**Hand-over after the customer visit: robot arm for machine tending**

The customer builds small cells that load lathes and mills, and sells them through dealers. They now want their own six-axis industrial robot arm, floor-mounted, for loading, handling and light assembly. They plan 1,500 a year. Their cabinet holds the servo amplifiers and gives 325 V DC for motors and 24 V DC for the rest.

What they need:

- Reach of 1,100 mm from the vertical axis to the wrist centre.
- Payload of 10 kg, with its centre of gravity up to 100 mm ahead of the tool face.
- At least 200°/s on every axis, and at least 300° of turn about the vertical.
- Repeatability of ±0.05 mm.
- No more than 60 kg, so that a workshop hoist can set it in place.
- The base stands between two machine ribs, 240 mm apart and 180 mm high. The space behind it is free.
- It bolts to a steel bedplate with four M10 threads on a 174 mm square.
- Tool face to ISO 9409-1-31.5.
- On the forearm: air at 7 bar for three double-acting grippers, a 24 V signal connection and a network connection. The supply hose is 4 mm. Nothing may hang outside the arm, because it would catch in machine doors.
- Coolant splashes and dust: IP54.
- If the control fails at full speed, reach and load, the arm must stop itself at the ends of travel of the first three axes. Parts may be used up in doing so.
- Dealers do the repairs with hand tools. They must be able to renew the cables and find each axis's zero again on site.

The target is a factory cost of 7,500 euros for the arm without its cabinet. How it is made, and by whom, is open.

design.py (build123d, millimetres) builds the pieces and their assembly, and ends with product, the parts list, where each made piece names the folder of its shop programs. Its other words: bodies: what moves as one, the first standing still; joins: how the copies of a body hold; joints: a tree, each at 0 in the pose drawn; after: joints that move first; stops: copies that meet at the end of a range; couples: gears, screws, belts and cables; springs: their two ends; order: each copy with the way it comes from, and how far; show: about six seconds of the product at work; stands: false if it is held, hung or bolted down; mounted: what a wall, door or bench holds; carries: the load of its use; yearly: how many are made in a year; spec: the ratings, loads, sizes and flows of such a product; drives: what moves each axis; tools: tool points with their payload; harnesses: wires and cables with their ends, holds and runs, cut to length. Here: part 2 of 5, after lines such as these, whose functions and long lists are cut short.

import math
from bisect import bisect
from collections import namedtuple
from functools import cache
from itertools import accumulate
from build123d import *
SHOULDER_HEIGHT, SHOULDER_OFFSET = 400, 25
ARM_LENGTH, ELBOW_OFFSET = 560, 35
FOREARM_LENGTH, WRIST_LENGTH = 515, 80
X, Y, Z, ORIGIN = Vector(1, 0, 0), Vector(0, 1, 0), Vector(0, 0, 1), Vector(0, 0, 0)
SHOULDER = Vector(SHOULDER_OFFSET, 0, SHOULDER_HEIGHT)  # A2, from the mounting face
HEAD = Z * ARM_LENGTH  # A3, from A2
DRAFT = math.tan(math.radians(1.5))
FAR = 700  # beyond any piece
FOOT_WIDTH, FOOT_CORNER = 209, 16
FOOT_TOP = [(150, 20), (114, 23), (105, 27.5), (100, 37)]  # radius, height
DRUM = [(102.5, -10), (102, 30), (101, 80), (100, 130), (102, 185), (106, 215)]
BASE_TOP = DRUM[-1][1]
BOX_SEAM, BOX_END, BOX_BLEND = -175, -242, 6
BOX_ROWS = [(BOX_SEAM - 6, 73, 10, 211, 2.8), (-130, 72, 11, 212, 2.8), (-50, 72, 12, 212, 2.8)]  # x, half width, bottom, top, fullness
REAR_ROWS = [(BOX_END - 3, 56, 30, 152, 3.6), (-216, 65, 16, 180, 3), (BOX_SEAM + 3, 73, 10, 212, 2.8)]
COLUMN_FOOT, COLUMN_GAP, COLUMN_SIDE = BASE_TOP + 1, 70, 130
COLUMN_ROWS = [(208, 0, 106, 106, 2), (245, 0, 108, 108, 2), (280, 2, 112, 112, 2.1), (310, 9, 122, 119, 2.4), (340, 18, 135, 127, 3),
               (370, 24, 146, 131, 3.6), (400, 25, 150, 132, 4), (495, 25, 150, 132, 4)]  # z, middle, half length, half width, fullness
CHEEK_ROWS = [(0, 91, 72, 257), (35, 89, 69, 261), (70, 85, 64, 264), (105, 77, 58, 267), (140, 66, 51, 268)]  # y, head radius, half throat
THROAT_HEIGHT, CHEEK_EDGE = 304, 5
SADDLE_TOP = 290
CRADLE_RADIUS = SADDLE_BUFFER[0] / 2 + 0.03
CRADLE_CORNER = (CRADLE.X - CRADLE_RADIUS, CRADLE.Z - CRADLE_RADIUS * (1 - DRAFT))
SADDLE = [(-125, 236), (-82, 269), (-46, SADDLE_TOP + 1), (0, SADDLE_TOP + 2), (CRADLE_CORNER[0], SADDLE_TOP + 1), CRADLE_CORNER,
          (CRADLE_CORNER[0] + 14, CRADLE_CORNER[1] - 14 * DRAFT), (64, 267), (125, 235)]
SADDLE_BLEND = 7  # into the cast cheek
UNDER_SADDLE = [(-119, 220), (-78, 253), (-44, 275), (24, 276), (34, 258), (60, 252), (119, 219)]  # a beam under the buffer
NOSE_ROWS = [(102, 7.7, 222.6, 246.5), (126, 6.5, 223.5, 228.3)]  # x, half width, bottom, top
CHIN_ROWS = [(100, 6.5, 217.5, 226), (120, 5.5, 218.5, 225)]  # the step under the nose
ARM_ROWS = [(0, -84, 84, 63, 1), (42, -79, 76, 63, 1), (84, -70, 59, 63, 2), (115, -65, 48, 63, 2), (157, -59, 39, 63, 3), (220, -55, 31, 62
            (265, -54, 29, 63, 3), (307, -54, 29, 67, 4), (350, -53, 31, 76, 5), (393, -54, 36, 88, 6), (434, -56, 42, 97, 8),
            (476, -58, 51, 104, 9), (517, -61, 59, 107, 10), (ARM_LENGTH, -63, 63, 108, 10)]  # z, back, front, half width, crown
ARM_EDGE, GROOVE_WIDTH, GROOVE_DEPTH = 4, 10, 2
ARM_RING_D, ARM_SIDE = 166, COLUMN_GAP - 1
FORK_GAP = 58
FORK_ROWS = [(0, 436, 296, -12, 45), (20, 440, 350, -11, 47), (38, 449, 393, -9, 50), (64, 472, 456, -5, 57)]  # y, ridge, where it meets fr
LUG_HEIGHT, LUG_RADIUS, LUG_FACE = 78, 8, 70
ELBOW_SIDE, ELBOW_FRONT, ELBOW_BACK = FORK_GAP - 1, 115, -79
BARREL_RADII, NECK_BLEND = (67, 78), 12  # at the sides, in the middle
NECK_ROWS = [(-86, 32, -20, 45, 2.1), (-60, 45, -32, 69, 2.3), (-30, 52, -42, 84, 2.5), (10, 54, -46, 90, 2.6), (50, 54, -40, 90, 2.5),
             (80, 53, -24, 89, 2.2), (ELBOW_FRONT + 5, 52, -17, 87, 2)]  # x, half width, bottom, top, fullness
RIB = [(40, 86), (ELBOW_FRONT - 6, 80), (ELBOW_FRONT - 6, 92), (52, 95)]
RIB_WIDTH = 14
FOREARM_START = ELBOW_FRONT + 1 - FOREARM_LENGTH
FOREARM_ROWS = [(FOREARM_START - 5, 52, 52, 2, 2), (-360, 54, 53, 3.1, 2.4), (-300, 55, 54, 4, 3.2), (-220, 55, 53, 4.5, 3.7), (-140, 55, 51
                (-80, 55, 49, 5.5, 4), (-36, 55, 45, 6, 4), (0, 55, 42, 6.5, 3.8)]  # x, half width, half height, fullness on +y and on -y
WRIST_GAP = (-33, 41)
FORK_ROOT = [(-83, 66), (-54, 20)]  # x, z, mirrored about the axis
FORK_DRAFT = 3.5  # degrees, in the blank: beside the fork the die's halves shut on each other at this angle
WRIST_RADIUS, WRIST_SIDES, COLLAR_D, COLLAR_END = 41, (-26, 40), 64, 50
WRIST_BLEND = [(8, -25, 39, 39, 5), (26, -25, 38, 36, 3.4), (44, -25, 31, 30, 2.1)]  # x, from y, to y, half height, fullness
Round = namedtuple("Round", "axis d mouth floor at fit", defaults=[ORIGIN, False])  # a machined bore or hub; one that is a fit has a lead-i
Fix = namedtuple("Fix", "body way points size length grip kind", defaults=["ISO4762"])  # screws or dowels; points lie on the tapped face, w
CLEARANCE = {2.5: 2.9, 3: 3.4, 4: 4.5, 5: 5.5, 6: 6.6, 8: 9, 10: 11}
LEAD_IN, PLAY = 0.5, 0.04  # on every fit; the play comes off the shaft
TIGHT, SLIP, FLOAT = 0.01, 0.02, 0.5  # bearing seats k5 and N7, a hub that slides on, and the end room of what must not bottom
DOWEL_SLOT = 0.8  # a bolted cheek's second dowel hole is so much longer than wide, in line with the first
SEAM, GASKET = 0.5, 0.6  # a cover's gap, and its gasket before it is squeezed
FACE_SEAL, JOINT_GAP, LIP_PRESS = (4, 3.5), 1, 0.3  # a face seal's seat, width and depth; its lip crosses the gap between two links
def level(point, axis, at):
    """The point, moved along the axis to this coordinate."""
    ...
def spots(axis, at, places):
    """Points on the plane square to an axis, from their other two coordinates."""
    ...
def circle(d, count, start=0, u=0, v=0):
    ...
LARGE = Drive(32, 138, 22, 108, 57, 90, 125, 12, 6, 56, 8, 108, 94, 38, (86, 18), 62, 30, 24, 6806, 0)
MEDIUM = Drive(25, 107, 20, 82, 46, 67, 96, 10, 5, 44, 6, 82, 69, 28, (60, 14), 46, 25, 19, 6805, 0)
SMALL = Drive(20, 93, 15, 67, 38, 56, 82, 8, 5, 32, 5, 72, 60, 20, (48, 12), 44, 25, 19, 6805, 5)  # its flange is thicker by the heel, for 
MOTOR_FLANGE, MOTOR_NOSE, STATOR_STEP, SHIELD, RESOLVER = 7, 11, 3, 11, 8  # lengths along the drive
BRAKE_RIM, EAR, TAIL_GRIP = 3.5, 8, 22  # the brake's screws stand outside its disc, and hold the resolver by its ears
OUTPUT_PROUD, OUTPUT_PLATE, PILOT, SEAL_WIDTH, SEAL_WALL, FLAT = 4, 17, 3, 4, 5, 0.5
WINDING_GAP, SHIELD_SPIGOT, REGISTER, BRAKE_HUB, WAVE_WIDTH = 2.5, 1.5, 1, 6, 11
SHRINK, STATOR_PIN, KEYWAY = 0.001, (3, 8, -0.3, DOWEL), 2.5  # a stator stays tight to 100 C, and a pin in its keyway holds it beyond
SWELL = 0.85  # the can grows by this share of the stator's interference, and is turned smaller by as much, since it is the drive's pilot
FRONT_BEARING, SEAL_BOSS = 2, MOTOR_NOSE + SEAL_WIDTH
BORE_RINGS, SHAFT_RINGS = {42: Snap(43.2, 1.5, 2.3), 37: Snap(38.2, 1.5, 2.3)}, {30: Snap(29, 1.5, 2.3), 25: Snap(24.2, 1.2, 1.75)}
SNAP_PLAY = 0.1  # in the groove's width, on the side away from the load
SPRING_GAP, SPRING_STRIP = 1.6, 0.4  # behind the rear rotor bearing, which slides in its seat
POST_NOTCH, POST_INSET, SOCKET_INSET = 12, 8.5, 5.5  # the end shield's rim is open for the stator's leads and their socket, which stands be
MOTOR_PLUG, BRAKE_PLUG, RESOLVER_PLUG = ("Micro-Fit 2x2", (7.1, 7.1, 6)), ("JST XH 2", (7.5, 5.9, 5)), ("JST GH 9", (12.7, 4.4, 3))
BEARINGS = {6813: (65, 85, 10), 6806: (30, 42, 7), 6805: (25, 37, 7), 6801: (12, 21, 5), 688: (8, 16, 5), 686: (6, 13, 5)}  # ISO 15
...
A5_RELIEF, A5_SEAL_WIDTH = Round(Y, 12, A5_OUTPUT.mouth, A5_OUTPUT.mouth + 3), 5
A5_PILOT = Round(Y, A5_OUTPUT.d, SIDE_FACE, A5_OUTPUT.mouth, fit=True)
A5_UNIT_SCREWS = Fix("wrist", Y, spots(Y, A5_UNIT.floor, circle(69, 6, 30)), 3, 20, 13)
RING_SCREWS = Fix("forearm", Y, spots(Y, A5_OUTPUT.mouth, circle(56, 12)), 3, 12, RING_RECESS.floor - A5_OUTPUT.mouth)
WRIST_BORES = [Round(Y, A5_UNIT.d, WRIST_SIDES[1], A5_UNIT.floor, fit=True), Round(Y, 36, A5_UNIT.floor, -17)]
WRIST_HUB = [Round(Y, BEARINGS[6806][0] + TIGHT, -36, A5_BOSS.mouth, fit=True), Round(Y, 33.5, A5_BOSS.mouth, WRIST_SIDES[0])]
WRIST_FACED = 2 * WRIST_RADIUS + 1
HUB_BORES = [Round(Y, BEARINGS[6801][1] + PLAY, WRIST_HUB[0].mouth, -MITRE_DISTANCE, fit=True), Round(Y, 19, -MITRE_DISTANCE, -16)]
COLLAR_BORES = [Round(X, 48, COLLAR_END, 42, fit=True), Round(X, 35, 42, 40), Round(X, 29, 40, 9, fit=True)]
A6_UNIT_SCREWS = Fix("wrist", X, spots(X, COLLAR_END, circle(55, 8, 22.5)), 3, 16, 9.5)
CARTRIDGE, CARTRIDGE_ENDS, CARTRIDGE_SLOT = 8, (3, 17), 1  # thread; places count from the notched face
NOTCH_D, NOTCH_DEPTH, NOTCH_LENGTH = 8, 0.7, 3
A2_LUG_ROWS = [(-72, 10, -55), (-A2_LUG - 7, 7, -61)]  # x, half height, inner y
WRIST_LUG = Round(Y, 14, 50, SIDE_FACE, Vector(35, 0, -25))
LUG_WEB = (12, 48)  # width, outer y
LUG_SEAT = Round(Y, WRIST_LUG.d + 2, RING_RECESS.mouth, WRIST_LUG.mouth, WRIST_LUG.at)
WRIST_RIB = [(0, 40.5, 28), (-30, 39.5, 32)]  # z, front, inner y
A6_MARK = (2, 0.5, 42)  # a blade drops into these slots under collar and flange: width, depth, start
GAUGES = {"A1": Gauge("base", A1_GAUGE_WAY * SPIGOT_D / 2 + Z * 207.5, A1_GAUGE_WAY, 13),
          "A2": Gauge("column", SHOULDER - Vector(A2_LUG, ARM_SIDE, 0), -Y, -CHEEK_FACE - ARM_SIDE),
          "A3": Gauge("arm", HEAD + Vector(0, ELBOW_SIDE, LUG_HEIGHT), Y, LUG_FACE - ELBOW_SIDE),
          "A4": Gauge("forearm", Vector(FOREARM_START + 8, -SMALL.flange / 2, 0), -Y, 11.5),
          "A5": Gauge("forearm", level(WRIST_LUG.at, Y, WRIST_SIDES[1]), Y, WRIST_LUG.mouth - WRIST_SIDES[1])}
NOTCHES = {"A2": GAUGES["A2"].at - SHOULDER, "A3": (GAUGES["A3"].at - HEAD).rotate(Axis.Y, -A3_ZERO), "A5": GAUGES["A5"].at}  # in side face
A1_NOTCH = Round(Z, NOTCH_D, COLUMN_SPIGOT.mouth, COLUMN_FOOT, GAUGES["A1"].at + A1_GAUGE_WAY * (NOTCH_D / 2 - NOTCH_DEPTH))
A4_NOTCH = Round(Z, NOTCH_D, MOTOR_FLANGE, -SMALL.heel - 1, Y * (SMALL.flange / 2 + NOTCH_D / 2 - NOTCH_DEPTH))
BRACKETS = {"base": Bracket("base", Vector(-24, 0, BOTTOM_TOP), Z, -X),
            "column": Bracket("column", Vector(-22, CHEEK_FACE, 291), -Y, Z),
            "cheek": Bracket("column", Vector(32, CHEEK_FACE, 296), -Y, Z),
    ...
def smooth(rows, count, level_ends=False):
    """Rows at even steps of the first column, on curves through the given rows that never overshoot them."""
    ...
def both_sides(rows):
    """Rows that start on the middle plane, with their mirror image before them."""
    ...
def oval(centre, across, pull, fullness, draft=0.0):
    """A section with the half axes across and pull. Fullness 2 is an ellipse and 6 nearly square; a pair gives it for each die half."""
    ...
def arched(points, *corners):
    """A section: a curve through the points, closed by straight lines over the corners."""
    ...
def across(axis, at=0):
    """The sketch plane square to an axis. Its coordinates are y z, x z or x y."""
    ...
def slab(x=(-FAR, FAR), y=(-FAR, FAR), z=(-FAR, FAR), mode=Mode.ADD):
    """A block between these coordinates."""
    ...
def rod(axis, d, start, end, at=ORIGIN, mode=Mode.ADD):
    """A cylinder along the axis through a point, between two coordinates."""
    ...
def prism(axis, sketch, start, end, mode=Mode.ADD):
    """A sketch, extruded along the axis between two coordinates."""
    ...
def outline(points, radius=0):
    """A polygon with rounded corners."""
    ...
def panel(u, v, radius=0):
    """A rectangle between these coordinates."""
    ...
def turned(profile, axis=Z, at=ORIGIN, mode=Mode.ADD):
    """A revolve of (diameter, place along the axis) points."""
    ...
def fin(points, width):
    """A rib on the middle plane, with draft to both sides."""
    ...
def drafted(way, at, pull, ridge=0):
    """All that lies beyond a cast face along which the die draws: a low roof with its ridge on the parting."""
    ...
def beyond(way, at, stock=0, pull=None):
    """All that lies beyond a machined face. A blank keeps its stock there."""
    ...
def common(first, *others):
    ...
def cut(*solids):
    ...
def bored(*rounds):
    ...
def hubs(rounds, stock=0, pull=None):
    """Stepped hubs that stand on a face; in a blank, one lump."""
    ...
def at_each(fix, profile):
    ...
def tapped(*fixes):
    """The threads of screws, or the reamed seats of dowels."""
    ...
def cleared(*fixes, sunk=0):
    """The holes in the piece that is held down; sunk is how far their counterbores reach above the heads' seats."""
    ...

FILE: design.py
def slotted(fix):
    """Draws the second of two dowel holes out into a slot: the first sets the place, the second only the angle."""
    first, second = fix.points
    with BuildSketch(Plane(second, x_dir=second - first, z_dir=fix.way)) as slot:
        SlotCenterToCenter(DOWEL_SLOT, fix.size)
    extrude(slot.sketch, fix.grip + 0.5, mode=Mode.SUBTRACT)


def sector(inside, outside, start, end):
    """A piece of a ring between two radii and two angles."""
    with BuildSketch() as sketch:
        with BuildLine():
            arcs = [CenterArc((0, 0), radius, start, end - start) for radius in (inside, outside)]
            for t in (0, 1):
                Line(arcs[0] @ t, arcs[1] @ t)
        make_face()
    return sketch.sketch


def stop_groove(stop):
    with BuildSketch() as groove:
        with BuildLine():
            path = CenterArc((0, 0), stop.radius, stop.start, stop.end - stop.start)
        SlotArc(path, stop.width)
    extrude(Pos(level(stop.at, stop.axis, 0)) * (across(stop.axis, stop.mouth) * groove.sketch), stop.floor - stop.mouth, dir=stop.axis, mode=Mode.SUBTRACT)


def seal_groove(r):
    inside = r.d - 2 * FACE_SEAL[0]
    turned([(inside, r.mouth), (r.d, r.mouth), (r.d, r.floor), (inside, r.floor)], r.axis, level(r.at, r.axis, 0), Mode.SUBTRACT)


def stop_boss(pin):
    """Takes the boss that holds a stop pin out of a casting's room."""
    at = pin.points[0]
    with BuildSketch() as boss:
        SlotCenterPoint((1.1 * at.X, 0), (at.X, 0), 2 * pin.size)
    prism(Y, boss.sketch, at.Y, at.Y + pin.length - pin.grip + 6, Mode.SUBTRACT)


def cartridge_seat(name):
    """The thread that runs through to the other link."""
    g = GAUGES[name]
    return Fix(g.body, g.way, [g.at + g.way * g.reach], CARTRIDGE, g.reach + 2, 0)


def notch_path(name):
    """The ends of a notch's centre line, which points at the axis."""
    at = NOTCHES[name] + GAUGES[name].way * (NOTCH_D / 2 - NOTCH_DEPTH)
    return [at + level(at, Y, 0).normalized() * s * NOTCH_LENGTH / 2 for s in (1, -1)]


def notch(name):
    a, b = notch_path(name)
    with BuildSketch(Plane((a + b) / 2, x_dir=a - b, z_dir=(a - b).cross(GAUGES[name].way))) as half:
        SlotCenterToCenter(NOTCH_LENGTH, NOTCH_D)
        split(bisect_by=Plane.XZ, keep=Keep.BOTTOM)
    revolve(half.sketch, Axis(a, a - b), mode=Mode.SUBTRACT)


def cast_boss(at, d, foot, top):
    """A round boss along y, with draft."""
    turned([(0, foot), (d + abs(top - foot) / 7, foot), (d, top), (0, top)], Y, level(at, Y, 0))


def pad_fix(body, at):
    return Fix(body, Y, [at + X * s * PAD_HOLES / 2 for s in (-1, 1)], 4, 6, 0)


def oval_pad(at, stock):
    """A mounting pad on a link's +y side."""
    with BuildPart(mode=Mode.PRIVATE) as pad:
        for height in (-15, 5):
            with BuildSketch(across(Y, at.Y + height)):
                with Locations((at.X, at.Z)):
                    Ellipse(PAD_SIZE[0] / 2 - height / 5, PAD_SIZE[1] / 2 - height / 5)
        loft()
        cut(beyond(Y, at.Y, stock / 2, X))
    add(pad.part)


def screw_bosses(fix, middle, d, height):
    """Takes the bosses of a cover out of its room: each runs from its screw outward into the wall."""
    for p in fix.points:
        with BuildSketch(Plane(p - fix.way * 5, x_dir=level(p - middle, fix.way, 0), z_dir=fix.way)) as boss:
            SlotCenterPoint((15, 0), (0, 0), d)
        extrude(boss.sketch, height + 5, taper=-2, mode=Mode.SUBTRACT)


def window(axis, size, start, end, radius=8):
    prism(axis, panel(*size, radius), start, end)


# ================================================================ skins: the outer shapes that castings and covers are cut from
def tube_skin(rows, wall, count):
    """A loft along x through rows of half width, bottom, top and fullness."""
    with BuildPart() as skin:
        loft([oval(Vector(x, 0, (low + high) / 2), Z * ((high - low) / 2 - wall), Y * (half - wall), n) for x, half, low, high, n in smooth(rows, count)])
    return skin.part


@cache
def base_skin():
    half, corner = FOOT_WIDTH / 2, FOOT_WIDTH / 2 * (1 - DRAFT)
    low, top = DRUM[0][1], (DRUM[-1][0] + 3, BASE_TOP + 20)
    with BuildPart() as foot:
        with BuildSketch(Plane.XZ):
            with BuildLine():
                Polyline(FOOT_TOP[-1], (0, FOOT_TOP[-1][1]), (0, low + 1), (FOOT_TOP[0][0], low + 1), *FOOT_TOP[:2])
                ThreePointArc(*FOOT_TOP[1:])
            make_face()
        revolve(axis=Axis.Z)
        with BuildSketch():
            square = Polygon((half, 0), (corner, half - 1), (-corner, half - 1), (-half, 0), (-corner, 1 - half), (corner, 1 - half), align=None)
            fillet(square.vertices().filter_by(lambda v: abs(v.Y) > 1), FOOT_CORNER)
        extrude(amount=50, both=True, mode=Mode.INTERSECT)
    with BuildPart() as skin:
        with BuildSketch(Plane.XZ):
            with BuildLine():
                Spline(*DRUM, top)
                Polyline(top, (0, top[1]), (0, low), DRUM[0])
            make_face()
        revolve(axis=Axis.Z)
        add(tube_skin(BOX_ROWS, 0, 4))
        fillet(skin.edges(Select.NEW), BOX_BLEND)
        add(foot.part)
    return skin.part


def cheek_section(y, radius, throat, lip, wall):
    """The column from the side: round head, hollow throat, and a lip that runs out over the drum."""
    r, t, low = radius - wall, throat - wall, lip - wall
    head = [(SHOULDER_OFFSET + r * math.cos(a), SHOULDER_HEIGHT + r * math.sin(a)) for a in map(math.radians, range(-40, 201, 20))]
    front = [(130, low - 4), (104, low), (t + 17, low + 9), (t + 2, (low + THROAT_HEIGHT) / 2 + 8), (t + 7, THROAT_HEIGHT + 17)]
    back = [(13 - t, THROAT_HEIGHT + 36), (5 - t, THROAT_HEIGHT + 4), (-t - 12, low + 17), (-102, low + 3), (-130, low - 2)]
    return arched([(x, y, z) for x, z in front + head + back], (-130, y, 190), (130, y, 190))


@cache
def column_skin(wall=0):
    with BuildPart() as skin:
        loft([oval(Vector(middle, 0, z), Y * (width - wall), X * (length - wall), n) for z, middle, length, width, n in smooth(COLUMN_ROWS, 12)])
        loft([cheek_section(*row, wall) for row in both_sides(CHEEK_ROWS)], mode=Mode.INTERSECT)
        if not wall:
            fillet(skin.faces().sort_by(lambda f: f.bounding_box().max.Z)[-1].edges(), CHEEK_EDGE)
    return skin.part


def arm_section(z, back, front, half, crown, wall):
    """The upper arm across: sides with draft, crowned front and back, a groove down their middle."""
    back, front, half, lip = back + wall, front - wall, half - wall, GROOVE_WIDTH / 2
    with BuildSketch(Plane.XY.offset(z)) as section:
        with BuildLine():
            for x, out in ((front, 1), (back, -1)):
                side, top = half - abs(x) * DRAFT, x + out * crown
                for s in (1, -1):
                    Line((0, s * half), (x, s * side))
                    if not wall:
                        ThreePointArc((x, s * side), (top - out * crown / 4, s * (side + lip) / 2), (top, s * lip))
                if wall:
                    ThreePointArc((x, side), (x + out * crown * 0.7, 0), (x, -side))
                else:
                    ThreePointArc((top, lip), (top - out * GROOVE_DEPTH, 0), (top, -lip))
        make_face()
        fillet(section.vertices().filter_by(lambda v: abs(v.X) > 1 and abs(v.Y) > lip + 1), ARM_EDGE)
    return section.sketch.face()


@cache
def arm_skin(wall=0):
    sections = [arm_section(*row, wall) for row in smooth(ARM_ROWS, 21, level_ends=True)]
    ends = [s.split(Plane.YZ, Keep.TOP) for s in (sections[0], sections[-1])]
    with BuildPart() as skin:
        loft(sections)
        revolve(ends[0], Axis(ORIGIN, Y), 180)
        revolve(ends[1], Axis(HEAD, -Y), 180)
    return skin.part


@cache
def fork_space(wall=0):
    """What lies between the upper arm's prongs: a saddle that runs out in a scoop on the front and the back."""
    sections = []
    for y, ridge, meets, middle, half in smooth(both_sides(FORK_ROWS), 13):
        y, reach = y * (1 + wall / 50), (1 + 35 / (ridge - meets)) ** (1 / 2.6)
        points = [(middle + (half - wall) * u, y, ridge - wall - (ridge - meets) * abs(u) ** 2.6) for u in (reach * k / 6 for k in range(-6, 7))]
        sections.append(arched(points, (120, y, points[0][2]), (120, y, FAR), (-120, y, FAR), (-120, y, points[0][2])))
    with BuildPart() as space:
        loft(sections)
    return space.part


@cache
def elbow_skin(wall=0):
    side, (edge, middle) = ELBOW_SIDE + 6, (r - wall for r in BARREL_RADII)
    with BuildPart() as skin:
        with BuildSketch(Plane.XY):
            with BuildLine():
                ThreePointArc((edge, -side), (middle, 0), (edge, side))
                Polyline((edge, side), (0, side), (0, -side), (edge, -side))
            make_face()
        revolve(axis=Axis.Y)
        add(tube_skin(NECK_ROWS, wall, 24))
        if not wall:
            fillet(skin.edges(Select.NEW), NECK_BLEND)
    return skin.part


@cache
def forearm_skin(wall=0):
    sections = [oval(X * x, Z * (high - wall), Y * (half - wall), (n, m), DRAFT) for x, half, high, n, m in smooth(FOREARM_ROWS, 16)]
    end = sections[-1].split(Plane.XY, Keep.TOP)
    with BuildPart() as skin:
        loft(sections)
        if not wall:
            revolve(end, Axis.Y, 180)
    return skin.part


# ================================================================ base
def base_body(stock=0):
    with BuildPart() as body:
        add(base_skin())
        cut(beyond(Z, BASE_TOP, stock, Y), beyond(-Z, 0, stock, Y), beyond(-X, BOX_SEAM, stock, Y))
    return body.part


@cache
def base_room():
    with BuildPart() as room:
        add(tube_skin(BOX_ROWS, BOX_WALL, 4))
        slab(x=(-FAR, BOX_SEAM + BOX_FLANGE), mode=Mode.SUBTRACT)
        rod(Z, BASE_WELL + 16, BASE_DECK - 10, FAR, mode=Mode.SUBTRACT)
        turned([(0, -5), (BASE_HATCH, -5), (BASE_HATCH, BASE_FLOOR), (BASE_ROOM - 8, BASE_FLOOR), (BASE_ROOM, BASE_FLOOR + 4), (BASE_ROOM, BASE_DECK - 6),
                (BASE_ROOM - 12, BASE_DECK), (LARGE.can - 6, BASE_DECK), (LARGE.can - 6, A1_SEAT + 2), (BASE_WELL - 8, A1_SEAT + 2), (BASE_WELL, A1_SEAT + 6),
                (BASE_WELL, BASE_TOP + 5), (0, BASE_TOP + 5)])
        prism(Z, sector(LEDGE_INSIDE, BASE_WELL / 2 + 4, 180 - LEDGE_SWEEP, 180 + LEDGE_SWEEP), LEDGE[0], LEDGE[1] + 2, Mode.SUBTRACT)
        window(X, BOX_WINDOW, BOX_SEAM - 5, BOX_SEAM + 20, 20)
    return room.part


@cache
def make_base():
    with BuildPart() as base:
        add(base_body())
        cut(base_room())
        bored(*BASE_BORES)
        stop_groove(A1_STOP)
        slab(y=(-FOOT_PADS, FOOT_PADS), z=(-1, FOOT_RELIEF), mode=Mode.SUBTRACT)
        slab(x=(-FOOT_PADS, FOOT_PADS), z=(-1, FOOT_RELIEF), mode=Mode.SUBTRACT)
        bored(*anchor_spots())
        cleared(ANCHORS)
        tapped(axle_fix("A1", "housing"), cartridge_seat("A1"), FOOT_PINS, BOTTOM_SCREWS, ROOF_SCREWS, REAR_SCREWS, CONVERTER_SCREWS, EARTH_SCREW)
    return base.part


def anchor_spots():
    return [Round(Z, ANCHOR_SPOT, ANCHOR_SEAT + 12, ANCHOR_SEAT, p * (1 + 4 / ANCHOR_SQUARE)) for p in ANCHORS.points]


def rear_cover_body(stock=0):
    with BuildPart() as room:
        add(tube_skin(REAR_ROWS, REAR_WALL, 6))
        slab(x=(-FAR, BOX_END + REAR_FLANGE), mode=Mode.SUBTRACT)
        screw_bosses(REAR_SCREWS, Z * 111, 16, 70)
        at = COVER_EARTH.points[0]
        turned([(0, BOX_END), (14, BOX_END), (12, at.X), (0, at.X)], X, level(at, X, 0), Mode.SUBTRACT)
    with BuildPart() as body:
        add(tube_skin(REAR_ROWS, 0, 6))
        cut(beyond(X, BOX_SEAM - SEAM, stock), beyond(-X, BOX_END, stock), room.part)
        extrude(across(X, BOX_END + REAR_FLANGE + 1) * panel(*PANEL_WINDOW, 8), -15, taper=2, mode=Mode.SUBTRACT)
    return body.part


@cache
def make_rear_cover():
    with BuildPart() as cover:
        add(rear_cover_body())
        cleared(REAR_SCREWS, sunk=60)
        tapped(PANEL_SCREWS, COVER_EARTH)
    return cover.part


# ================================================================ column
def column_body(stock=0):
    with BuildPart() as over_saddle:
        with BuildSketch() as side:
            add(outline([*SADDLE, (125, FAR), (-125, FAR)]))
            fillet(side.vertices().sort_by_distance(CRADLE_CORNER)[0], CRADLE_RADIUS)
        prism(Y, side.sketch, -COLUMN_GAP - 6, COLUMN_GAP + 6)
        add(drafted(-Y, COLUMN_GAP, X, SHOULDER_OFFSET), mode=Mode.INTERSECT)
        fillet(over_saddle.edges().filter_by(lambda e: e.center().Y > COLUMN_GAP - 1 and e.center().Z < THROAT_HEIGHT), SADDLE_BLEND)
    with BuildPart() as body:
        add(column_skin())
        cut(common(beyond(-Y, -COLUMN_GAP, stock, X), beyond(Z, CHEEK_SILL, stock, X)))
        cut(over_saddle.part)
        cut(beyond(-Z, COLUMN_FOOT, stock, X))
        if not stock:
            cut(beyond(Y, COLUMN_SIDE))
        hubs([COLUMN_SPIGOT], stock, X)
        for rows in (NOSE_ROWS, CHIN_ROWS):
            loft([across(X, x) * panel((-half, half), (low, high), 1.5) for x, half, low, high in rows])
        oval_pad(COLUMN_PAD, stock)
    return body.part


@cache
def column_room():
    with BuildPart() as room:
        add(column_skin(COLUMN_WALL))
        slab(y=(COLUMN_FLANGE - COLUMN_GAP, A2_FACE - PILOT - 2), z=(COLUMN_FLOOR, FAR), mode=Mode.INTERSECT)
        prism(Y, outline([*UNDER_SADDLE, (125, FAR), (-125, FAR)]), -FAR, COLUMN_GAP + COLUMN_WALL + 2, Mode.SUBTRACT)
        rod(Y, LARGE.flange + 8, COLUMN_GAP, FAR, SHOULDER, Mode.SUBTRACT)  # the reducer's cup is shut off from the room
        rod(Z, COLUMN_HATCH, COLUMN_FLOOR + 10, SADDLE_TOP + 5)
        window(Y, COLUMN_WINDOW, -COLUMN_GAP - 5, -40)
    return room.part


@cache
def make_column():
    with BuildPart() as column:
        add(column_body())
        cut(column_room())
        slab(y=(-FAR, LID_EDGE), z=(SADDLE_TOP, FAR), mode=Mode.SUBTRACT)
        bored(*A1_CUP, *A1_WEB, collar_seat(LARGE, Z, A1_FACE), *A2_CUP, A2_RECESS, A1_NOTCH)
        stop_groove(A1_TRACK)
        seal_groove(A1_SEAL)
        seal_groove(A2_SEALS[0])
        cleared(*[axle_fix(a, which) for a in ("A1", "A2") for which in ("output", "dowel")])
        tapped(A2_CAP_SCREW, LID_SCREWS, SHOULDER_CHEEK_SCREWS, SHOULDER_CHEEK_DOWELS, pad_fix("column", COLUMN_PAD))
    return column.part


def under_sill(lift=0):
    """What lies below the bolted cheek and its cover."""
    with BuildPart() as waste:
        prism(X, outline([(-60, CHEEK_SILL + lift), (-140, CHEEK_SILL + lift + 3), (-140, 0), (-60, 0)]), -FAR, FAR)
    return waste.part


def shoulder_cheek_body(stock=0):
    with BuildPart() as body:
        add(column_skin())
        with BuildSketch(across(Y, 3 - COLUMN_GAP)):
            with Locations((GAUGES["A2"].at.X + 10, SHOULDER_HEIGHT)):
                SlotCenterToCenter(20, 2 * LUG_RADIUS + 2)
        extrude(amount=20, taper=3)
        slab(y=(CHEEK_FACE - stock, stock - COLUMN_GAP), mode=Mode.INTERSECT)
        cut(under_sill())
        extrude(across(Y, 3 - COLUMN_GAP) * panel(*COLUMN_WINDOW, 8), 20, taper=-2, mode=Mode.SUBTRACT)
    return body.part


@cache
def make_shoulder_cheek():
    with BuildPart() as cheek:
        add(shoulder_cheek_body())
        bored(*A2_SUPPORT)
        stop_groove(A2_STOP)
        seal_groove(A2_SEALS[1])
        cleared(SHOULDER_CHEEK_SCREWS, SHOULDER_CHEEK_DOWELS, sunk=10)
        slotted(SHOULDER_CHEEK_DOWELS)
        tapped(*SHOULDER_COVER_SCREWS, COLUMN_EARTH, cartridge_seat("A2"), bracket_fix(BRACKETS["column"]), bracket_fix(BRACKETS["cheek"]))
    return cheek.part


def shoulder_cover_body(stock=0):
    with BuildPart() as room:
        add(column_skin(COVER_WALL))
        slab(y=(SHOULDER_COVER_FACE + COVER_WALL, CHEEK_FACE + 4), mode=Mode.INTERSECT)
        cut(under_sill(COVER_WALL))
        screw_bosses(SHOULDER_COVER_SCREWS[0], SHOULDER, 11.5, 50)
        screw_bosses(SHOULDER_COVER_SCREWS[1], Z * 312, 11.5, 50)
    with BuildPart() as body:
        add(column_skin())
        slab(y=(SHOULDER_COVER_FACE, CHEEK_FACE - SEAM + stock), mode=Mode.INTERSECT)
        cut(under_sill(), room.part)
        at_each(SHOULDER_COVER_SCREWS[0], [(0, -3), (6.2, -3), (5, 28), (0, 28)])  # the long bosses are cored
    return body.part


@cache
def make_shoulder_cover():
    with BuildPart() as cover:
        add(shoulder_cover_body())
        cleared(*SHOULDER_COVER_SCREWS, sunk=40)
    return cover.part


# ================================================================ upper arm
def rib_scoop(wall=0):
    """Seen from A3, it lies along the forearm, over the elbow's rib."""
    along, up = (way.rotate(Axis.Y, SCOOP_ANGLE) for way in (X, Z))
    with Locations(Plane(HEAD + up * (SCOOP_REACH - SCOOP_D / 2), x_dir=-up, z_dir=along)):
        Cylinder(SCOOP_D / 2 + wall, 2 * ELBOW_FRONT, mode=Mode.SUBTRACT)


def arm_body(stock=0):
    with BuildPart() as body:
        add(arm_skin())
        with BuildSketch(across(Y, FORK_GAP - 5)):
            with Locations((0, ARM_LENGTH + LUG_HEIGHT)):
                Circle(LUG_RADIUS)
                Polygon((-7.5, 2.5), (-14, -16), (14, -16), (7.5, 2.5), align=None)
        extrude(amount=LUG_FACE + stock / 2 - FORK_GAP + 5, dir=Y)
        cut(common(beyond(-Y, -FORK_GAP, stock, X), beyond(Z, STUMP_SILL, stock, X)))
        cut(common(fork_space(), drafted(-Y, FORK_GAP, X)))
        rib_scoop()
        with BuildPart():
            rod(Y, ARM_RING_D, -ARM_SIDE - 5, ARM_SIDE + 5)
            loft([across(X, x) * panel((-ARM_SIDE - 8, inner), (-half, half), 2) for x, half, inner in A2_LUG_ROWS])
            cut(beyond(Y, ARM_SIDE, stock, X), beyond(-Y, -ARM_SIDE, stock, X))
        hubs(A2_HUB, stock, X)
        for at in ARM_PADS:
            oval_pad(at, stock)
    return body.part


@cache
def arm_room():
    with BuildPart() as room:
        add(arm_skin(ARM_WALL))
        cut(common(fork_space(ARM_WALL + 2), beyond(-Y, FORK_GAP + ARM_WALL + 1)))
        slab(y=(-FAR, STUMP_FLANGE - FORK_GAP), z=(STUMP_SILL - 10, FAR), mode=Mode.SUBTRACT)
        rod(Y, ARM_RING_D - 4, ARM_DECK, FAR, mode=Mode.SUBTRACT)
        rod(Y, 100, -FAR, ARM_PAD, mode=Mode.SUBTRACT)
        rod(Y, 136, FORK_GAP, FAR, HEAD, Mode.SUBTRACT)  # the reducer's cup is shut off from the room
        stop_boss(A2_PIN)
        rib_scoop(ARM_WALL)
        prism(Y, outline(ARM_RIB, 4), -FAR, FAR, Mode.SUBTRACT)
        rod(Y, HUB_BORE, A2_HUB[0].mouth - 5, 0)
        window(Y, STUMP_WINDOW, -FORK_GAP - 5, -35)
    return room.part

def through_wall(fix, outside):
    """Threads for screws inside a casting, tapped through its wall from the face outside."""
    points = [level(p, Y, outside) for p in fix.points]
    return fix._replace(way=-fix.way, points=points, length=(points[0] - fix.points[0]).length + 1, grip=0)


@cache
def make_upper_arm():
    with BuildPart() as arm:
        add(arm_body())
        cut(arm_room())
        slab(y=(LUG_FACE, FAR), z=(ARM_LENGTH + LUG_HEIGHT - 10, FAR), mode=Mode.SUBTRACT)
        bored(*A2_BORES, LINERS["Shoulder liner"], *A3_CUP, A3_CAP_SEAT, A3_RECESS)
        seal_groove(A3_SEALS[0])
        notch("A2")
        cleared(axle_fix("A3", "output"), axle_fix("A3", "dowel"))
        tapped(axle_fix("A2", "housing"), A2_PIN, A3_CAP_SCREW, *ELBOW_CHEEK_SCREWS, ELBOW_CHEEK_DOWELS, cartridge_seat("A3"),
               *[pad_fix("arm", at) for at in ARM_PADS], through_wall(bracket_fix(BRACKETS["foot"]), -ARM_SIDE))
    return arm.part


def egg(inset=0):
    """The outline of the elbow cover."""
    upper, lower, apart = EGG[0] - inset, EGG[1] - inset, EGG[2]
    lean = math.degrees(math.asin((upper - lower) / apart))
    with BuildSketch() as sketch:
        with BuildLine():
            top = CenterArc((0, ARM_LENGTH), upper, -lean, 180 + 2 * lean)
            bottom = CenterArc((0, ARM_LENGTH - apart), lower, 180 + lean, 180 - 2 * lean)
            Line(top @ 1, bottom @ 0)
            Line(bottom @ 1, top @ 0)
        make_face()
    return sketch.sketch


def cheek_notches():
    """The open pockets at the elbow cheek's edges that take its screws in pairs: x span, z span, floor."""
    pairs = [(f.points[k], f.points[k + 1], -FORK_GAP - f.grip) for f in ELBOW_CHEEK_SCREWS for k in (0, 2)]
    return [((a.X - 5, a.X + 25) if a.X > 0 else (a.X - 25, a.X + 5), (a.Z - 7, b.Z + 7), floor) for a, b, floor in pairs]


def elbow_cheek_body(stock=0):
    with BuildPart() as body:
        add(arm_skin())
        cut(beyond(Y, -FORK_GAP, stock, X), beyond(-Z, STUMP_SILL + SEAM, stock, X), beyond(-Y, ELBOW_CHEEK_FACE, stock, X))
    return body.part


@cache
def elbow_cheek_room():
    with BuildPart() as room:
        prism(Y, panel(STUMP_WINDOW[0], (STUMP_WINDOW[1][0], 466), 8), -FORK_GAP - ARM_WALL, ELBOW_CHEEK_FACE + 9)
        prism(Y, egg(8), ELBOW_CHEEK_FLOOR, ELBOW_CHEEK_FACE + 9)
        add(arm_skin(ARM_WALL - 1), mode=Mode.INTERSECT)
        window(Y, STUMP_WINDOW, 5 - FORK_GAP, -FORK_GAP - ARM_WALL - 2)
        prism(Y, egg(13), ELBOW_CHEEK_FLOOR, ELBOW_CHEEK_FACE - 5)
        with BuildSketch(Plane(BRACKETS["head"].at, x_dir=X, z_dir=-Y)):
            RectangleRounded(*BRACKET_FOOT, 3)
        extrude(amount=12, taper=-10, mode=Mode.SUBTRACT)
    return room.part


@cache
def make_elbow_cheek():
    with BuildPart() as cheek:
        add(elbow_cheek_body())
        cut(elbow_cheek_room())
        bored(*A3_SUPPORT)
        stop_groove(A3_STOP)
        seal_groove(A3_SEALS[1])
        for x, z, floor in cheek_notches():
            prism(Y, panel(x, z, 5.5), floor, -FAR, Mode.SUBTRACT)
        cleared(*ELBOW_CHEEK_SCREWS, ELBOW_CHEEK_DOWELS)
        slotted(ELBOW_CHEEK_DOWELS)
        tapped(ELBOW_COVER_SCREWS, bracket_fix(BRACKETS["head"]))
    return cheek.part


def elbow_cover_body(stock=0):
    rim = ELBOW_CHEEK_FACE - SEAM
    with BuildPart() as room:
        extrude(across(Y, rim + 3) * egg(COVER_WALL), rim - ELBOW_COVER_FACE - 1, taper=12)
        screw_bosses(ELBOW_COVER_SCREWS, HEAD - Z * 30, 11, 15)
    with BuildPart() as body:
        extrude(across(Y, rim) * egg(), rim - ELBOW_COVER_FACE, taper=8)
        fillet(body.faces().sort_by(Axis.Y)[0].edges(), 7)
        if stock:
            prism(Y, egg(), rim, rim + stock)
        cut(room.part)
    return body.part


@cache
def make_elbow_cover():
    with BuildPart() as cover:
        add(elbow_cover_body())
        cleared(ELBOW_COVER_SCREWS, sunk=20)
    return cover.part


# ================================================================ elbow
def elbow_body(stock=0):
    with BuildPart() as body:
        add(elbow_skin())
        fin(RIB, RIB_WIDTH)
        cast_boss(NOTCHES["A3"], 14, 20, ELBOW_SIDE + 5)
        cut(beyond(Y, ELBOW_SIDE, stock), beyond(-Y, -ELBOW_SIDE, stock), beyond(X, ELBOW_FRONT, stock, Y), beyond(-X, ELBOW_BACK, stock, Y))
        hubs(A3_HUB, stock)
    return body.part


@cache
def elbow_room():
    with BuildPart() as room:
        add(elbow_skin(ELBOW_WALL))
        slab(x=(ELBOW_BACK + 9, NECK_DECK), y=ELBOW_INSIDE, mode=Mode.INTERSECT)
        rod(Y, MEDIUM.flange + 14, ELBOW_DECK, FAR, mode=Mode.SUBTRACT)
        stop_boss(A3_PIN)
        rod(Y, HUB_BORE, A3_HUB[0].mouth - 5, 0)
        rod(X, ELBOW_HATCH, ELBOW_BACK - 5, 0, ELBOW_HATCH_AT)
    return room.part


@cache
def make_elbow_housing():
    with BuildPart() as elbow:
        add(elbow_body())
        cut(elbow_room())
        bored(*A3_BORES, A4_BORE, LINERS["Elbow liner"])
        notch("A3")
        tapped(axle_fix("A3", "housing"), axle_fix("A4", "housing"), axle_fix("A4", "heel"), A3_PIN, ELBOW_LID_SCREWS,
               through_wall(bracket_fix(BRACKETS["elbow"]), -ELBOW_SIDE))
    return elbow.part


# ================================================================ forearm
def fork_gap(stock=0):
    """The opening for the wrist, seen from the side."""
    root = [(x + stock, z) for x, z in FORK_ROOT]
    return outline([*root, *[(x, -z) for x, z in root[::-1]], (80, -root[0][1]), (80, root[0][1])], 12)


def fork_opening(stock):
    """That opening in the blank, with draft."""
    with BuildPart() as gap:
        extrude(across(Y, SIDE_FACE + 5) * fork_gap(0.7 * stock), SIDE_FACE + 5 - WRIST_GAP[0] - stock, dir=-Y, taper=FORK_DRAFT)
    return gap.part


def forearm_body(stock=0):
    with BuildPart() as body:
        add(forearm_skin())
        seat = cartridge_seat("A4").points[0]
        cast_boss(seat, 2 * LUG_RADIUS + 1 - stock / 7, GAUGES["A4"].at.Y, seat.Y - stock)
        cut(beyond(-X, FOREARM_START, stock, Y))
        slab(x=(SIDE_COVER_ENDS[0] - SEAM + stock, FAR), y=(SIDE_FACE + stock, FAR), mode=Mode.SUBTRACT)
        slab(x=(BELT_COVER[0][0] - SEAM + stock, FAR), y=(-FAR, BELT_FACE - stock), mode=Mode.SUBTRACT)
        if stock:
            cut(fork_opening(stock))
        else:
            prism(Y, fork_gap(), WRIST_GAP[0], FAR, Mode.SUBTRACT)
        hubs([A5_BOSS], stock)
    return body.part


@cache
def forearm_room(stock=0):
    with BuildPart() as room:
        add(forearm_skin(FOREARM_WALL))
        slab(x=(A4_BOSS.floor, FOREARM_OPENING[0][1]), y=(-FAR, FOREARM_RIM), mode=Mode.INTERSECT)
        slab(x=(MOTOR_BAY[0][0] - 11, FAR), y=(-FAR, MOTOR_WALL), mode=Mode.SUBTRACT)
        for at in (*IO_SCREWS.points, *FOREARM_EARTH.points):  # bosses for the IO board and the earth lug
            turned([(0, FOREARM_PADS - 15), (FOREARM_BOSS + 2, FOREARM_PADS - 15), (FOREARM_BOSS, FOREARM_PADS), (0, FOREARM_PADS)], Y, level(at, Y, 0), Mode.SUBTRACT)
        slab(x=(OUTLET_SIZE[0][0] - 5, OUTLET_SIZE[0][1] + 5), z=(OUTLET_SEAT - 8, FAR), mode=Mode.SUBTRACT)
        window(Y, FOREARM_OPENING, 20, SIDE_FACE + 5, 6)
        rod(X, A4_BOSS.d, A4_BOSS.floor, A4_BOSS.mouth + stock, mode=Mode.SUBTRACT)
        prism(Y, fork_gap(-1.3 * FOREARM_WALL), -FAR, FAR, Mode.SUBTRACT)
        window(Y, MOTOR_WINDOW, BELT_FACE - 5, 0, 3)
        window(Z, OUTLET_WINDOW, 30, OUTLET_TOP + 5, 4)
        rod(X, ROOT_HOLE, FOREARM_OPENING[0][1] - 5, FORK_ROOT[1][0] + 7)
    return room.part


@cache
def make_forearm():
    with BuildPart() as forearm:
        add(forearm_body())
        cut(forearm_room())
        bored(*A4_CUP, A4_SEAL, A4_TUBE_SEAT, collar_seat(SMALL, X, A4_FACE), *A5_SUPPORT)
        prism(Y, panel(*BELT_BAY, 18), BELT_FLOOR, -FAR, Mode.SUBTRACT)
        prism(Y, panel(*MOTOR_BAY, 5.5), MOTOR_FLOOR, -FAR, Mode.SUBTRACT)
        prism(Z, panel(*OUTLET_SIZE, 5.5), OUTLET_SEAT - SEAM, FAR, Mode.SUBTRACT)
        cleared(axle_fix("A4", "output"), axle_fix("A4", "dowel"))
        tapped(SIDE_COVER_SCREWS, WRIST_CHEEK_SCREWS, WRIST_CHEEK_DOWELS, BELT_COVER_SCREWS, TENSION_SCREWS, OUTLET_SCREWS, IO_SCREWS, FOREARM_EARTH,
               cartridge_seat("A4"), bracket_fix(BRACKETS["forearm"]))
    return forearm.part


def side_of_forearm(start, end, face):
    """The forearm's +y side between two ends, which have draft."""
    with BuildPart() as side:
        add(forearm_skin())
        prism(Z, outline([(start, face), (end, face), (end - 0.6, face + 20), (start + 0.6, face + 20)]), -FAR, FAR, Mode.INTERSECT)
    return side.part


def side_cover_body(stock=0):
    with BuildPart() as room:
        add(forearm_skin(COVER_WALL))
        (start, end), (low, high) = (SIDE_COVER_ENDS[0] + 5, SIDE_COVER_ENDS[1] - 5), FOREARM_OPENING[1]
        loft([across(Y, SIDE_FACE - 3) * panel((start, end), (low, high), 10), across(Y, 60) * panel((start + 2, end - 2), (low + 2, high - 2), 8)], mode=Mode.INTERSECT)
    with BuildPart() as body:
        add(side_of_forearm(SIDE_COVER_ENDS[0], SIDE_COVER_ENDS[1] - SEAM, SIDE_FACE + SEAM - stock))
        cut(room.part)
    return body.part


@cache
def make_side_cover():
    with BuildPart() as cover:
        add(side_cover_body())
        cleared(SIDE_COVER_SCREWS, sunk=15)
    return cover.part


def wrist_cheek_body(stock=0):
    with BuildPart() as body:
        add(side_of_forearm(SIDE_COVER_ENDS[1], 60, SIDE_FACE - stock))
        cast_boss(WRIST_LUG.at, WRIST_LUG.d - stock / 7, WRIST_LUG.floor - stock, WRIST_LUG.mouth + stock)
        with BuildSketch(across(Y, LUG_WEB[1])):
            lug = Vector(WRIST_LUG.at.X, WRIST_LUG.at.Z)
            SlotCenterPoint(lug - lug.normalized() * LUG_WEB[0] / 2, lug, LUG_WEB[0])
        extrude(amount=LUG_WEB[1] - WRIST_LUG.floor + stock, taper=-4)
    return body.part


def cheek_slot():
    x = WRIST_CHEEK_SCREWS.points[-1].X
    return (x - CHEEK_SLOT[0] / 2, x + CHEEK_SLOT[0] / 2), (-CHEEK_SLOT[1] / 2, CHEEK_SLOT[1] / 2)


@cache
def make_wrist_cheek():
    with BuildPart() as cheek:
        add(wrist_cheek_body())
        bored(A5_PILOT, A5_RELIEF, RING_RECESS, LUG_SEAT)
        hubs([RING_ISLAND])
        prism(Y, panel(*cheek_slot(), 5.5), SIDE_FACE + WRIST_CHEEK_SCREWS.grip, FAR, Mode.SUBTRACT)
        cleared(RING_SCREWS)
        cleared(WRIST_CHEEK_SCREWS, WRIST_CHEEK_DOWELS, sunk=15)
        slotted(WRIST_CHEEK_DOWELS)
        tapped(KIDNEY_SCREWS, cartridge_seat("A5"))
    return cheek.part


def belt_outline(inset=0):
    top = [(x + inset * (k == 0), z - inset) for k, (x, z) in enumerate(BELT_COVER)]
    with BuildSketch() as sketch:
        with BuildLine():
            Polyline(*top[::-1], *[(x, -z) for x, z in top])
            CenterArc((0, 0), top[-1][1], -90, 180)
        make_face()
        fillet(sketch.vertices().group_by(Axis.X)[0], 6)
    return sketch.sketch


def belt_cover_body(stock=0):
    rim = BELT_FACE - SEAM
    with BuildPart() as room:
        loft([across(Y, rim + 3) * belt_outline(3), across(Y, BELT_COVER_FACE + 3) * belt_outline(8)])
        for at in BELT_COVER_SCREWS.points:
            screw_bosses(BELT_COVER_SCREWS._replace(points=[at]), X * min(at.X, 0), 12, 15)
    with BuildPart() as body:
        loft([across(Y, y) * belt_outline(inset) for y, inset in ((rim, 0), (BELT_COVER_FACE + 6, 2), (BELT_COVER_FACE + 1.5, 5), (BELT_COVER_FACE, 9))])
        if stock:
            prism(Y, belt_outline(), rim, rim + stock)
        cut(room.part)
    return body.part


@cache
def make_belt_cover():
    with BuildPart() as cover:
        add(belt_cover_body())
        cleared(BELT_COVER_SCREWS, sunk=15)
    return cover.part


# ================================================================ wrist
def wrist_body(stock=0):
    with BuildPart() as body:
        rod(Y, 2 * WRIST_RADIUS, WRIST_SIDES[0] - 5, WRIST_SIDES[1] + 5)
        loft([across(Z, z) * panel((20, front), (inner, WRIST_SIDES[1] + 8), 2) for z, front, inner in WRIST_RIB])
        cut(beyond(-Y, WRIST_SIDES[0], stock, Z), beyond(Y, WRIST_SIDES[1], stock, Z))
        turned([(0, 27), (50, 27), (COLLAR_D, 36), (COLLAR_D, COLLAR_END + 5), (0, COLLAR_END + 5)], X)
        loft([oval(Vector(x, (low + high) / 2, 0), Y * (high - low) / 2, Z * half, n) for x, low, high, half, n in WRIST_BLEND])
        cut(beyond(X, COLLAR_END, stock, Z))
        hubs(WRIST_HUB, stock, Z)
    return body.part


def zero_mark():
    width, depth, start = A6_MARK
    with BuildSketch(across(Z, depth - COLLAR_D / 2)) as slot:
        SlotCenterPoint((WRIST_LENGTH, 0), (start, 0), width)
    extrude(slot.sketch, -5, mode=Mode.SUBTRACT)


@cache
def make_wrist_body():
    with BuildPart() as wrist:
        add(wrist_body())
        turned([(WRIST_HUB[1].d, -FAR), (WRIST_HUB[1].d, WRIST_SIDES[0]), (WRIST_FACED, WRIST_SIDES[0]), (WRIST_FACED, -FAR)], Y, mode=Mode.SUBTRACT)
        bored(*WRIST_BORES, *HUB_BORES, *COLLAR_BORES)
        notch("A5")
        zero_mark()
        tapped(A5_UNIT_SCREWS, A6_UNIT_SCREWS)
    return wrist.part


# ================================================================ drives A1 to A4
def motor_housing_profile(d):
    """Outside from the rear to the front, and inside likewise."""
    ring, width = BEARINGS[d.bearing][1] - TIGHT, BEARINGS[d.bearing][2]
    shrunk, swell = round(d.stator * (1 - SHRINK), 2), round(d.stator * SHRINK * SWELL, 2)
    can, nose, seal, end = d.can - SLIP - swell, nose_d(d) - PLAY, d.shaft + 2 * SEAL_WALL, can_end(d)
    outside = [(can - 1, end), (can, end + LEAD_IN), (can, -d.heel), (d.flange, -d.heel), (d.flange, MOTOR_FLANGE), (nose, MOTOR_FLANGE), (nose, MOTOR_NOSE - LEAD_IN), (nose - 1, MOTOR_NOSE),
               (seal + 8, MOTOR_NOSE), (seal + 8, SEAL_BOSS - LEAD_IN), (seal + 7, SEAL_BOSS)]
    inside = [(d.stator + 1, end), (shrunk, end + LEAD_IN), (shrunk, -STATOR_STEP), (d.stator - 6, -STATOR_STEP), (d.stator - 6, -1), (ring + 0.6, -1), (ring, -0.7),
              (ring, FRONT_BEARING + width), (ring - 4, FRONT_BEARING + width), (ring - 4, MOTOR_NOSE), (seal, MOTOR_NOSE), (seal, SEAL_BOSS - LEAD_IN), (seal + 1, SEAL_BOSS)]
    return outside, inside


def bore_groove(d):
    """Diameter, start and end of the snap ring's groove behind the front bearing."""
    ring = BORE_RINGS[BEARINGS[d.bearing][1]]
    return ring.groove, FRONT_BEARING - ring.thickness, FRONT_BEARING + SNAP_PLAY


def shaft_groove(d):
    """And of that before it."""
    ring, front = SHAFT_RINGS[d.shaft], FRONT_BEARING + BEARINGS[d.bearing][2]
    return ring.groove, front - SNAP_PLAY, front + ring.thickness


def hollow_turned(outside, inside):
    turned([*outside, *inside[::-1]])


@cache
def make_motor_housing(d):
    with BuildPart() as housing:
        hollow_turned(*motor_housing_profile(d))
        rod(Z, *bore_groove(d), mode=Mode.SUBTRACT)
        fixes = drive_fixes(d)
        cleared(fixes["housing"])
        cleared(fixes["unit"], sunk=4 + d.heel)
        tapped(fixes["shield"], fixes["stator"])
        if d.heel:
            cleared(fixes["heel"])
            bored(A4_NOTCH)
    return housing.part


def end_shield_profile(d):
    ring, width = BEARINGS[d.bearing][1] + SLIP / 2, BEARINGS[d.bearing][2] + SPRING_GAP
    face, back, spigot, pilot = can_end(d), can_end(d) - SHIELD, round(d.stator * (1 - SHRINK), 2) - PLAY, drive_tail(d).pilot
    front = face + SHIELD_SPIGOT
    outside = [(d.can - 1.2, back), (d.can - 0.2, back + LEAD_IN), (d.can - 0.2, face), (spigot, face), (spigot, front - LEAD_IN), (spigot - 1, front)]
    inside = [(pilot + 0.6, back), (pilot, back + 0.3), (pilot, back + REGISTER + 0.2), (ring - 4, back + REGISTER + 0.2),
              (ring - 4, face - width), (ring, face - width), (ring, front - LEAD_IN), (ring + 1, front)]
    return outside, inside


def lead_post(d):
    return X * (d.can / 2 - POST_INSET)


@cache
def make_end_shield(d):
    with BuildPart() as shield:
        hollow_turned(*end_shield_profile(d))
        with BuildSketch(across(Z, can_end(d))):
            SlotCenterPoint((d.can / 2, 0), lead_post(d), POST_NOTCH)
        extrude(amount=SHIELD, both=True, mode=Mode.SUBTRACT)
        cleared(drive_fixes(d)["shield"])
        tapped(drive_fixes(d)["brake"], drive_fixes(d)["earth"])
    return shield.part


def rotor_shaft_profile(d):
    back, end, seat, hub = drive_back(d) + 2, d.shaft - 2 - PLAY, d.shaft + TIGHT, d.shaft + 3 - PLAY
    rear, step, brake, (start, front) = can_end(d) - SHIELD - 1, drive_back(d) + RESOLVER, d.shaft - 1 - PLAY, wave_seat(d)
    outside = [(end - 1, back), (end, back + LEAD_IN), (end, step), (brake - 0.4, step), (brake, step + LEAD_IN), (brake, rear), (seat - 0.4, rear), (seat, rear + LEAD_IN),
               (seat, can_end(d)), (hub - 1, can_end(d)), (hub, can_end(d) + LEAD_IN), (hub, -6), (d.shaft + 7, -6), (d.shaft + 7, -3), (hub, -3), (hub, FRONT_BEARING),
               (seat, FRONT_BEARING), (seat, SEAL_BOSS), (d.shaft - 0.8, SEAL_BOSS + 0.8), (d.shaft - 0.8, start), (end, start), (end, front - LEAD_IN), (end - 1, front)]
    return outside, [(d.bore, back), (d.bore, front)]


def tail_flats(t):
    """Diameter, start and end of the flats that drive the brake's hub and the resolver."""
    step = t.face - t.brake
    return [(t.seat, t.face - 1, step), (t.seat - 1, step, step - RESOLVER + 2)]


def shaft_flats(d):
    return [(d.shaft - 2, *wave_seat(d)), *tail_flats(drive_tail(d))]


def flats(*places):
    for d, start, end in places:
        slab(x=(d / 2 - FLAT, d), z=(start, end), mode=Mode.SUBTRACT)


def flatted_bore(d, start, end):
    with BuildPart(mode=Mode.PRIVATE) as bore:
        rod(Z, d, start, end)
        flats((d, start, end))
    cut(bore.part)


@cache
def make_rotor_shaft(d):
    with BuildPart() as shaft:
        hollow_turned(*rotor_shaft_profile(d))
        sleeve(d.shaft + 1, *shaft_groove(d), Mode.SUBTRACT)
        flats(*shaft_flats(d))
    return shaft.part


def guide_tube_profile(d):
    outside, bore, collar, length = TUBES[d]
    under, over = 0.1 - WEBS[d], TUBE_COLLAR - WEBS[d]
    return ([(outside - 1, -length), (outside - 0.4, 1 - length), (outside - 0.4, under), (collar - 0.4, under), (collar - 0.4, over), (outside + 0.08, over), (outside + 0.08, 0), (outside - 0.4, 1)],
            [(bore + 1, -length), (bore, 1 - length), (bore, -1), (bore + 1.2, 1)])


@cache
def make_guide_tube(d):
    with BuildPart() as tube:
        hollow_turned(*guide_tube_profile(d))
    return tube.part


def sleeve(outside, bore, start, end, mode=Mode.ADD):
    turned([(bore, start), (outside, start), (outside, end), (bore, end)], mode=mode)


def socket(mouth, out, row, _, size):
    """The shroud that a plug goes into."""
    with Locations(Plane(mouth, x_dir=row, z_dir=out)):
        Box(size[0] + 1.4, size[1] + 1.4, size[2] + 1.5, align=(Align.CENTER, Align.CENTER, Align.MAX))
        Box(*size, align=(Align.CENTER, Align.CENTER, Align.MAX), mode=Mode.SUBTRACT)


@cache
def make_stator(d):
    rear, half = -STATOR_STEP - d.wound, STATOR_PIN[0] / 2 + SLIP
    with BuildPart() as stator:
        sleeve(d.stator, round(0.62 * d.stator), rear, -STATOR_STEP)
        slab(x=(-FAR, KEYWAY - d.stator / 2), y=(-half, half), mode=Mode.SUBTRACT)
        rod(Z, 3.6, can_end(d) - SHIELD - 1, rear + 1, lead_post(d))
        socket(*drive_sockets(d)["motor"])
    return stator.part


@cache
def make_rotor(d):
    with BuildPart() as rotor:
        sleeve(round(0.62 * d.stator) - 1, d.shaft + 3, -d.wound, -6)
    return rotor.part


def eared(t, d, start, end):
    """The round body of a brake or resolver, with ears for its screws."""
    rod(Z, d, start, end)
    with BuildSketch() as ears:
        for at in t.screws.points:
            SlotCenterPoint((0.85 * at.X, 0.85 * at.Y), (at.X, at.Y), EAR)
    prism(Z, ears.sketch, max(start, t.face - t.screws.grip), end)
    cleared(t.screws)


def disc_d(t):
    return min(t.d - 5, 2 * level(t.screws.points[0], Z, 0).length - 5)


def hexagon(across_flats, corners):
    with BuildSketch() as sketch:
        RegularPolygon(across_flats / 2, 6, major_radius=False)
        Circle(corners / 2, mode=Mode.INTERSECT)
    return sketch.sketch


def make_brake(t, sockets):
    with BuildPart() as brake:
        eared(t, t.d, t.face - t.brake, t.face)
        rod(Z, t.pilot - SLIP, t.face, t.face + REGISTER)
        rod(Z, t.seat + 8, t.face - t.brake, t.face + REGISTER, mode=Mode.SUBTRACT)
        rod(Z, disc_d(t) + 0.6, t.face - 5.15, t.face - 1.85, mode=Mode.SUBTRACT)
        socket(*sockets["brake"])
    return brake.part


def make_brake_hub(t):
    with BuildPart() as hub:
        prism(Z, hexagon(t.seat + 5, t.seat + 7), t.face - 1 - BRAKE_HUB, t.face - 1)
        flatted_bore(t.seat, t.face - 1 - BRAKE_HUB, t.face - 1)
    return hub.part


def make_brake_disc(t):
    """It slides on the hub's hexagon, so that both its faces are gripped, and comes off over the resolver's rotor."""
    with BuildPart() as disc:
        rod(Z, disc_d(t), t.face - 5, t.face - 2)
        prism(Z, hexagon(t.seat + 5.06, t.seat + 7.2), t.face - 5, t.face - 2, Mode.SUBTRACT)
    return disc.part


def make_resolver(t, sockets):
    front = t.face - t.brake
    back = front - RESOLVER
    with BuildPart() as resolver:
        eared(t, t.resolver, back, front)
        rod(Z, t.seat + 8 - SLIP, front, front + REGISTER)
        bored(Round(Z, t.seat + 5, front + REGISTER, back + 1.5), Round(Z, t.bush, back + 1.5, back, fit=True))
        socket(*sockets["resolver"])
    return resolver.part


def make_resolver_rotor(t):
    bore, front, back = tail_flats(t)[1]
    with BuildPart() as rotor:
        rod(Z, t.seat + 4.4, back, front)
        flatted_bore(bore, back, front)
    return rotor.part


def race(d, top, play):
    """The vee of a crossed roller bearing, from the top down."""
    return [(d + play, top - 3), (d + 6 + play, top - 6), (d + play, top - 9)]


@cache
def make_reducer(d):
    """The bearing's outer ring, with the brim of the flexspline."""
    rim, brim, end = MOTOR_FLANGE + d.rim, MOTOR_NOSE + 1, wave_seat(d)[1]
    with BuildPart() as housing:
        turned([(nose_d(d), MOTOR_FLANGE), (d.flange, MOTOR_FLANGE), (d.flange, rim - 3), (d.flange - 2, rim), (d.body + 0.1, rim), *race(d.body, rim, 0.1), (d.body + 0.1, brim),
                (gear_d(d), brim), (gear_d(d), end), (gear_d(d) - 1.2, end), (gear_d(d) - 1.2, brim - 0.6), (nose_d(d), brim - 0.6)])
        sleeve(nose_d(d) + 7.7, nose_d(d) + 3.3, MOTOR_FLANGE, MOTOR_FLANGE + 1.2, Mode.SUBTRACT)
        cleared(drive_fixes(d)["housing"])
        tapped(drive_fixes(d)["unit"])
    return housing.part


@cache
def make_circular_spline(d):
    face, (start, end), low = MOTOR_FLANGE + d.length, wave_seat(d), MOTOR_NOSE + 1.5
    top, body = face - OUTPUT_PROUD, d.body - PLAY
    with BuildPart() as output:
        turned([(d.bore, face), (d.output - 1, face), (d.output - PLAY, face - LEAD_IN), (d.output - PLAY, top), (body, top), *race(body, MOTOR_FLANGE + d.rim, 0), (body, low),
                (gear_d(d) + 3, low), (gear_d(d) + 3, start), (gear_d(d) + 0.2, start), (gear_d(d) + 0.2, end + 1), (d.bore, end + 1)])
        tapped(drive_fixes(d)["output"], drive_fixes(d)["dowel"])
    return output.part


@cache
def make_wave_generator(d):
    with BuildPart() as wave:
        rod(Z, gear_d(d) - 1.4, *wave_seat(d))
        flatted_bore(*shaft_flats(d)[0])
    return wave.part


@cache
def make_clamp_ring(d):
    screws = drive_fixes(d)["output"]
    width = CLEARANCE[screws.size] + 6
    with BuildPart() as ring:
        sleeve(round(d.out_pcd + width), round(d.out_pcd - width), 0, CLAMP_RING)
        cleared(screws._replace(points=[level(p, Z, 0) for p in screws.points]))
    return ring.part

# ================================================================ wrist drives
def servo_sockets():
    return {"motor": (Vector(-6, -24.2, -42), -X, Z, *MOTOR_PLUG), "brake": (Vector(-3, -23, -59), -X, Z, *BRAKE_PLUG),
            "resolver": (Vector(0, 22.3, SERVO_TAIL.face - SERVO_TAIL.brake), Z, X, *RESOLVER_PLUG)}


SERVO_THREADS = Fix(None, Z, spots(Z, 0, circle(SERVO_PCD, 4, 45)), *SERVO_SCREWS["A5"][3:])
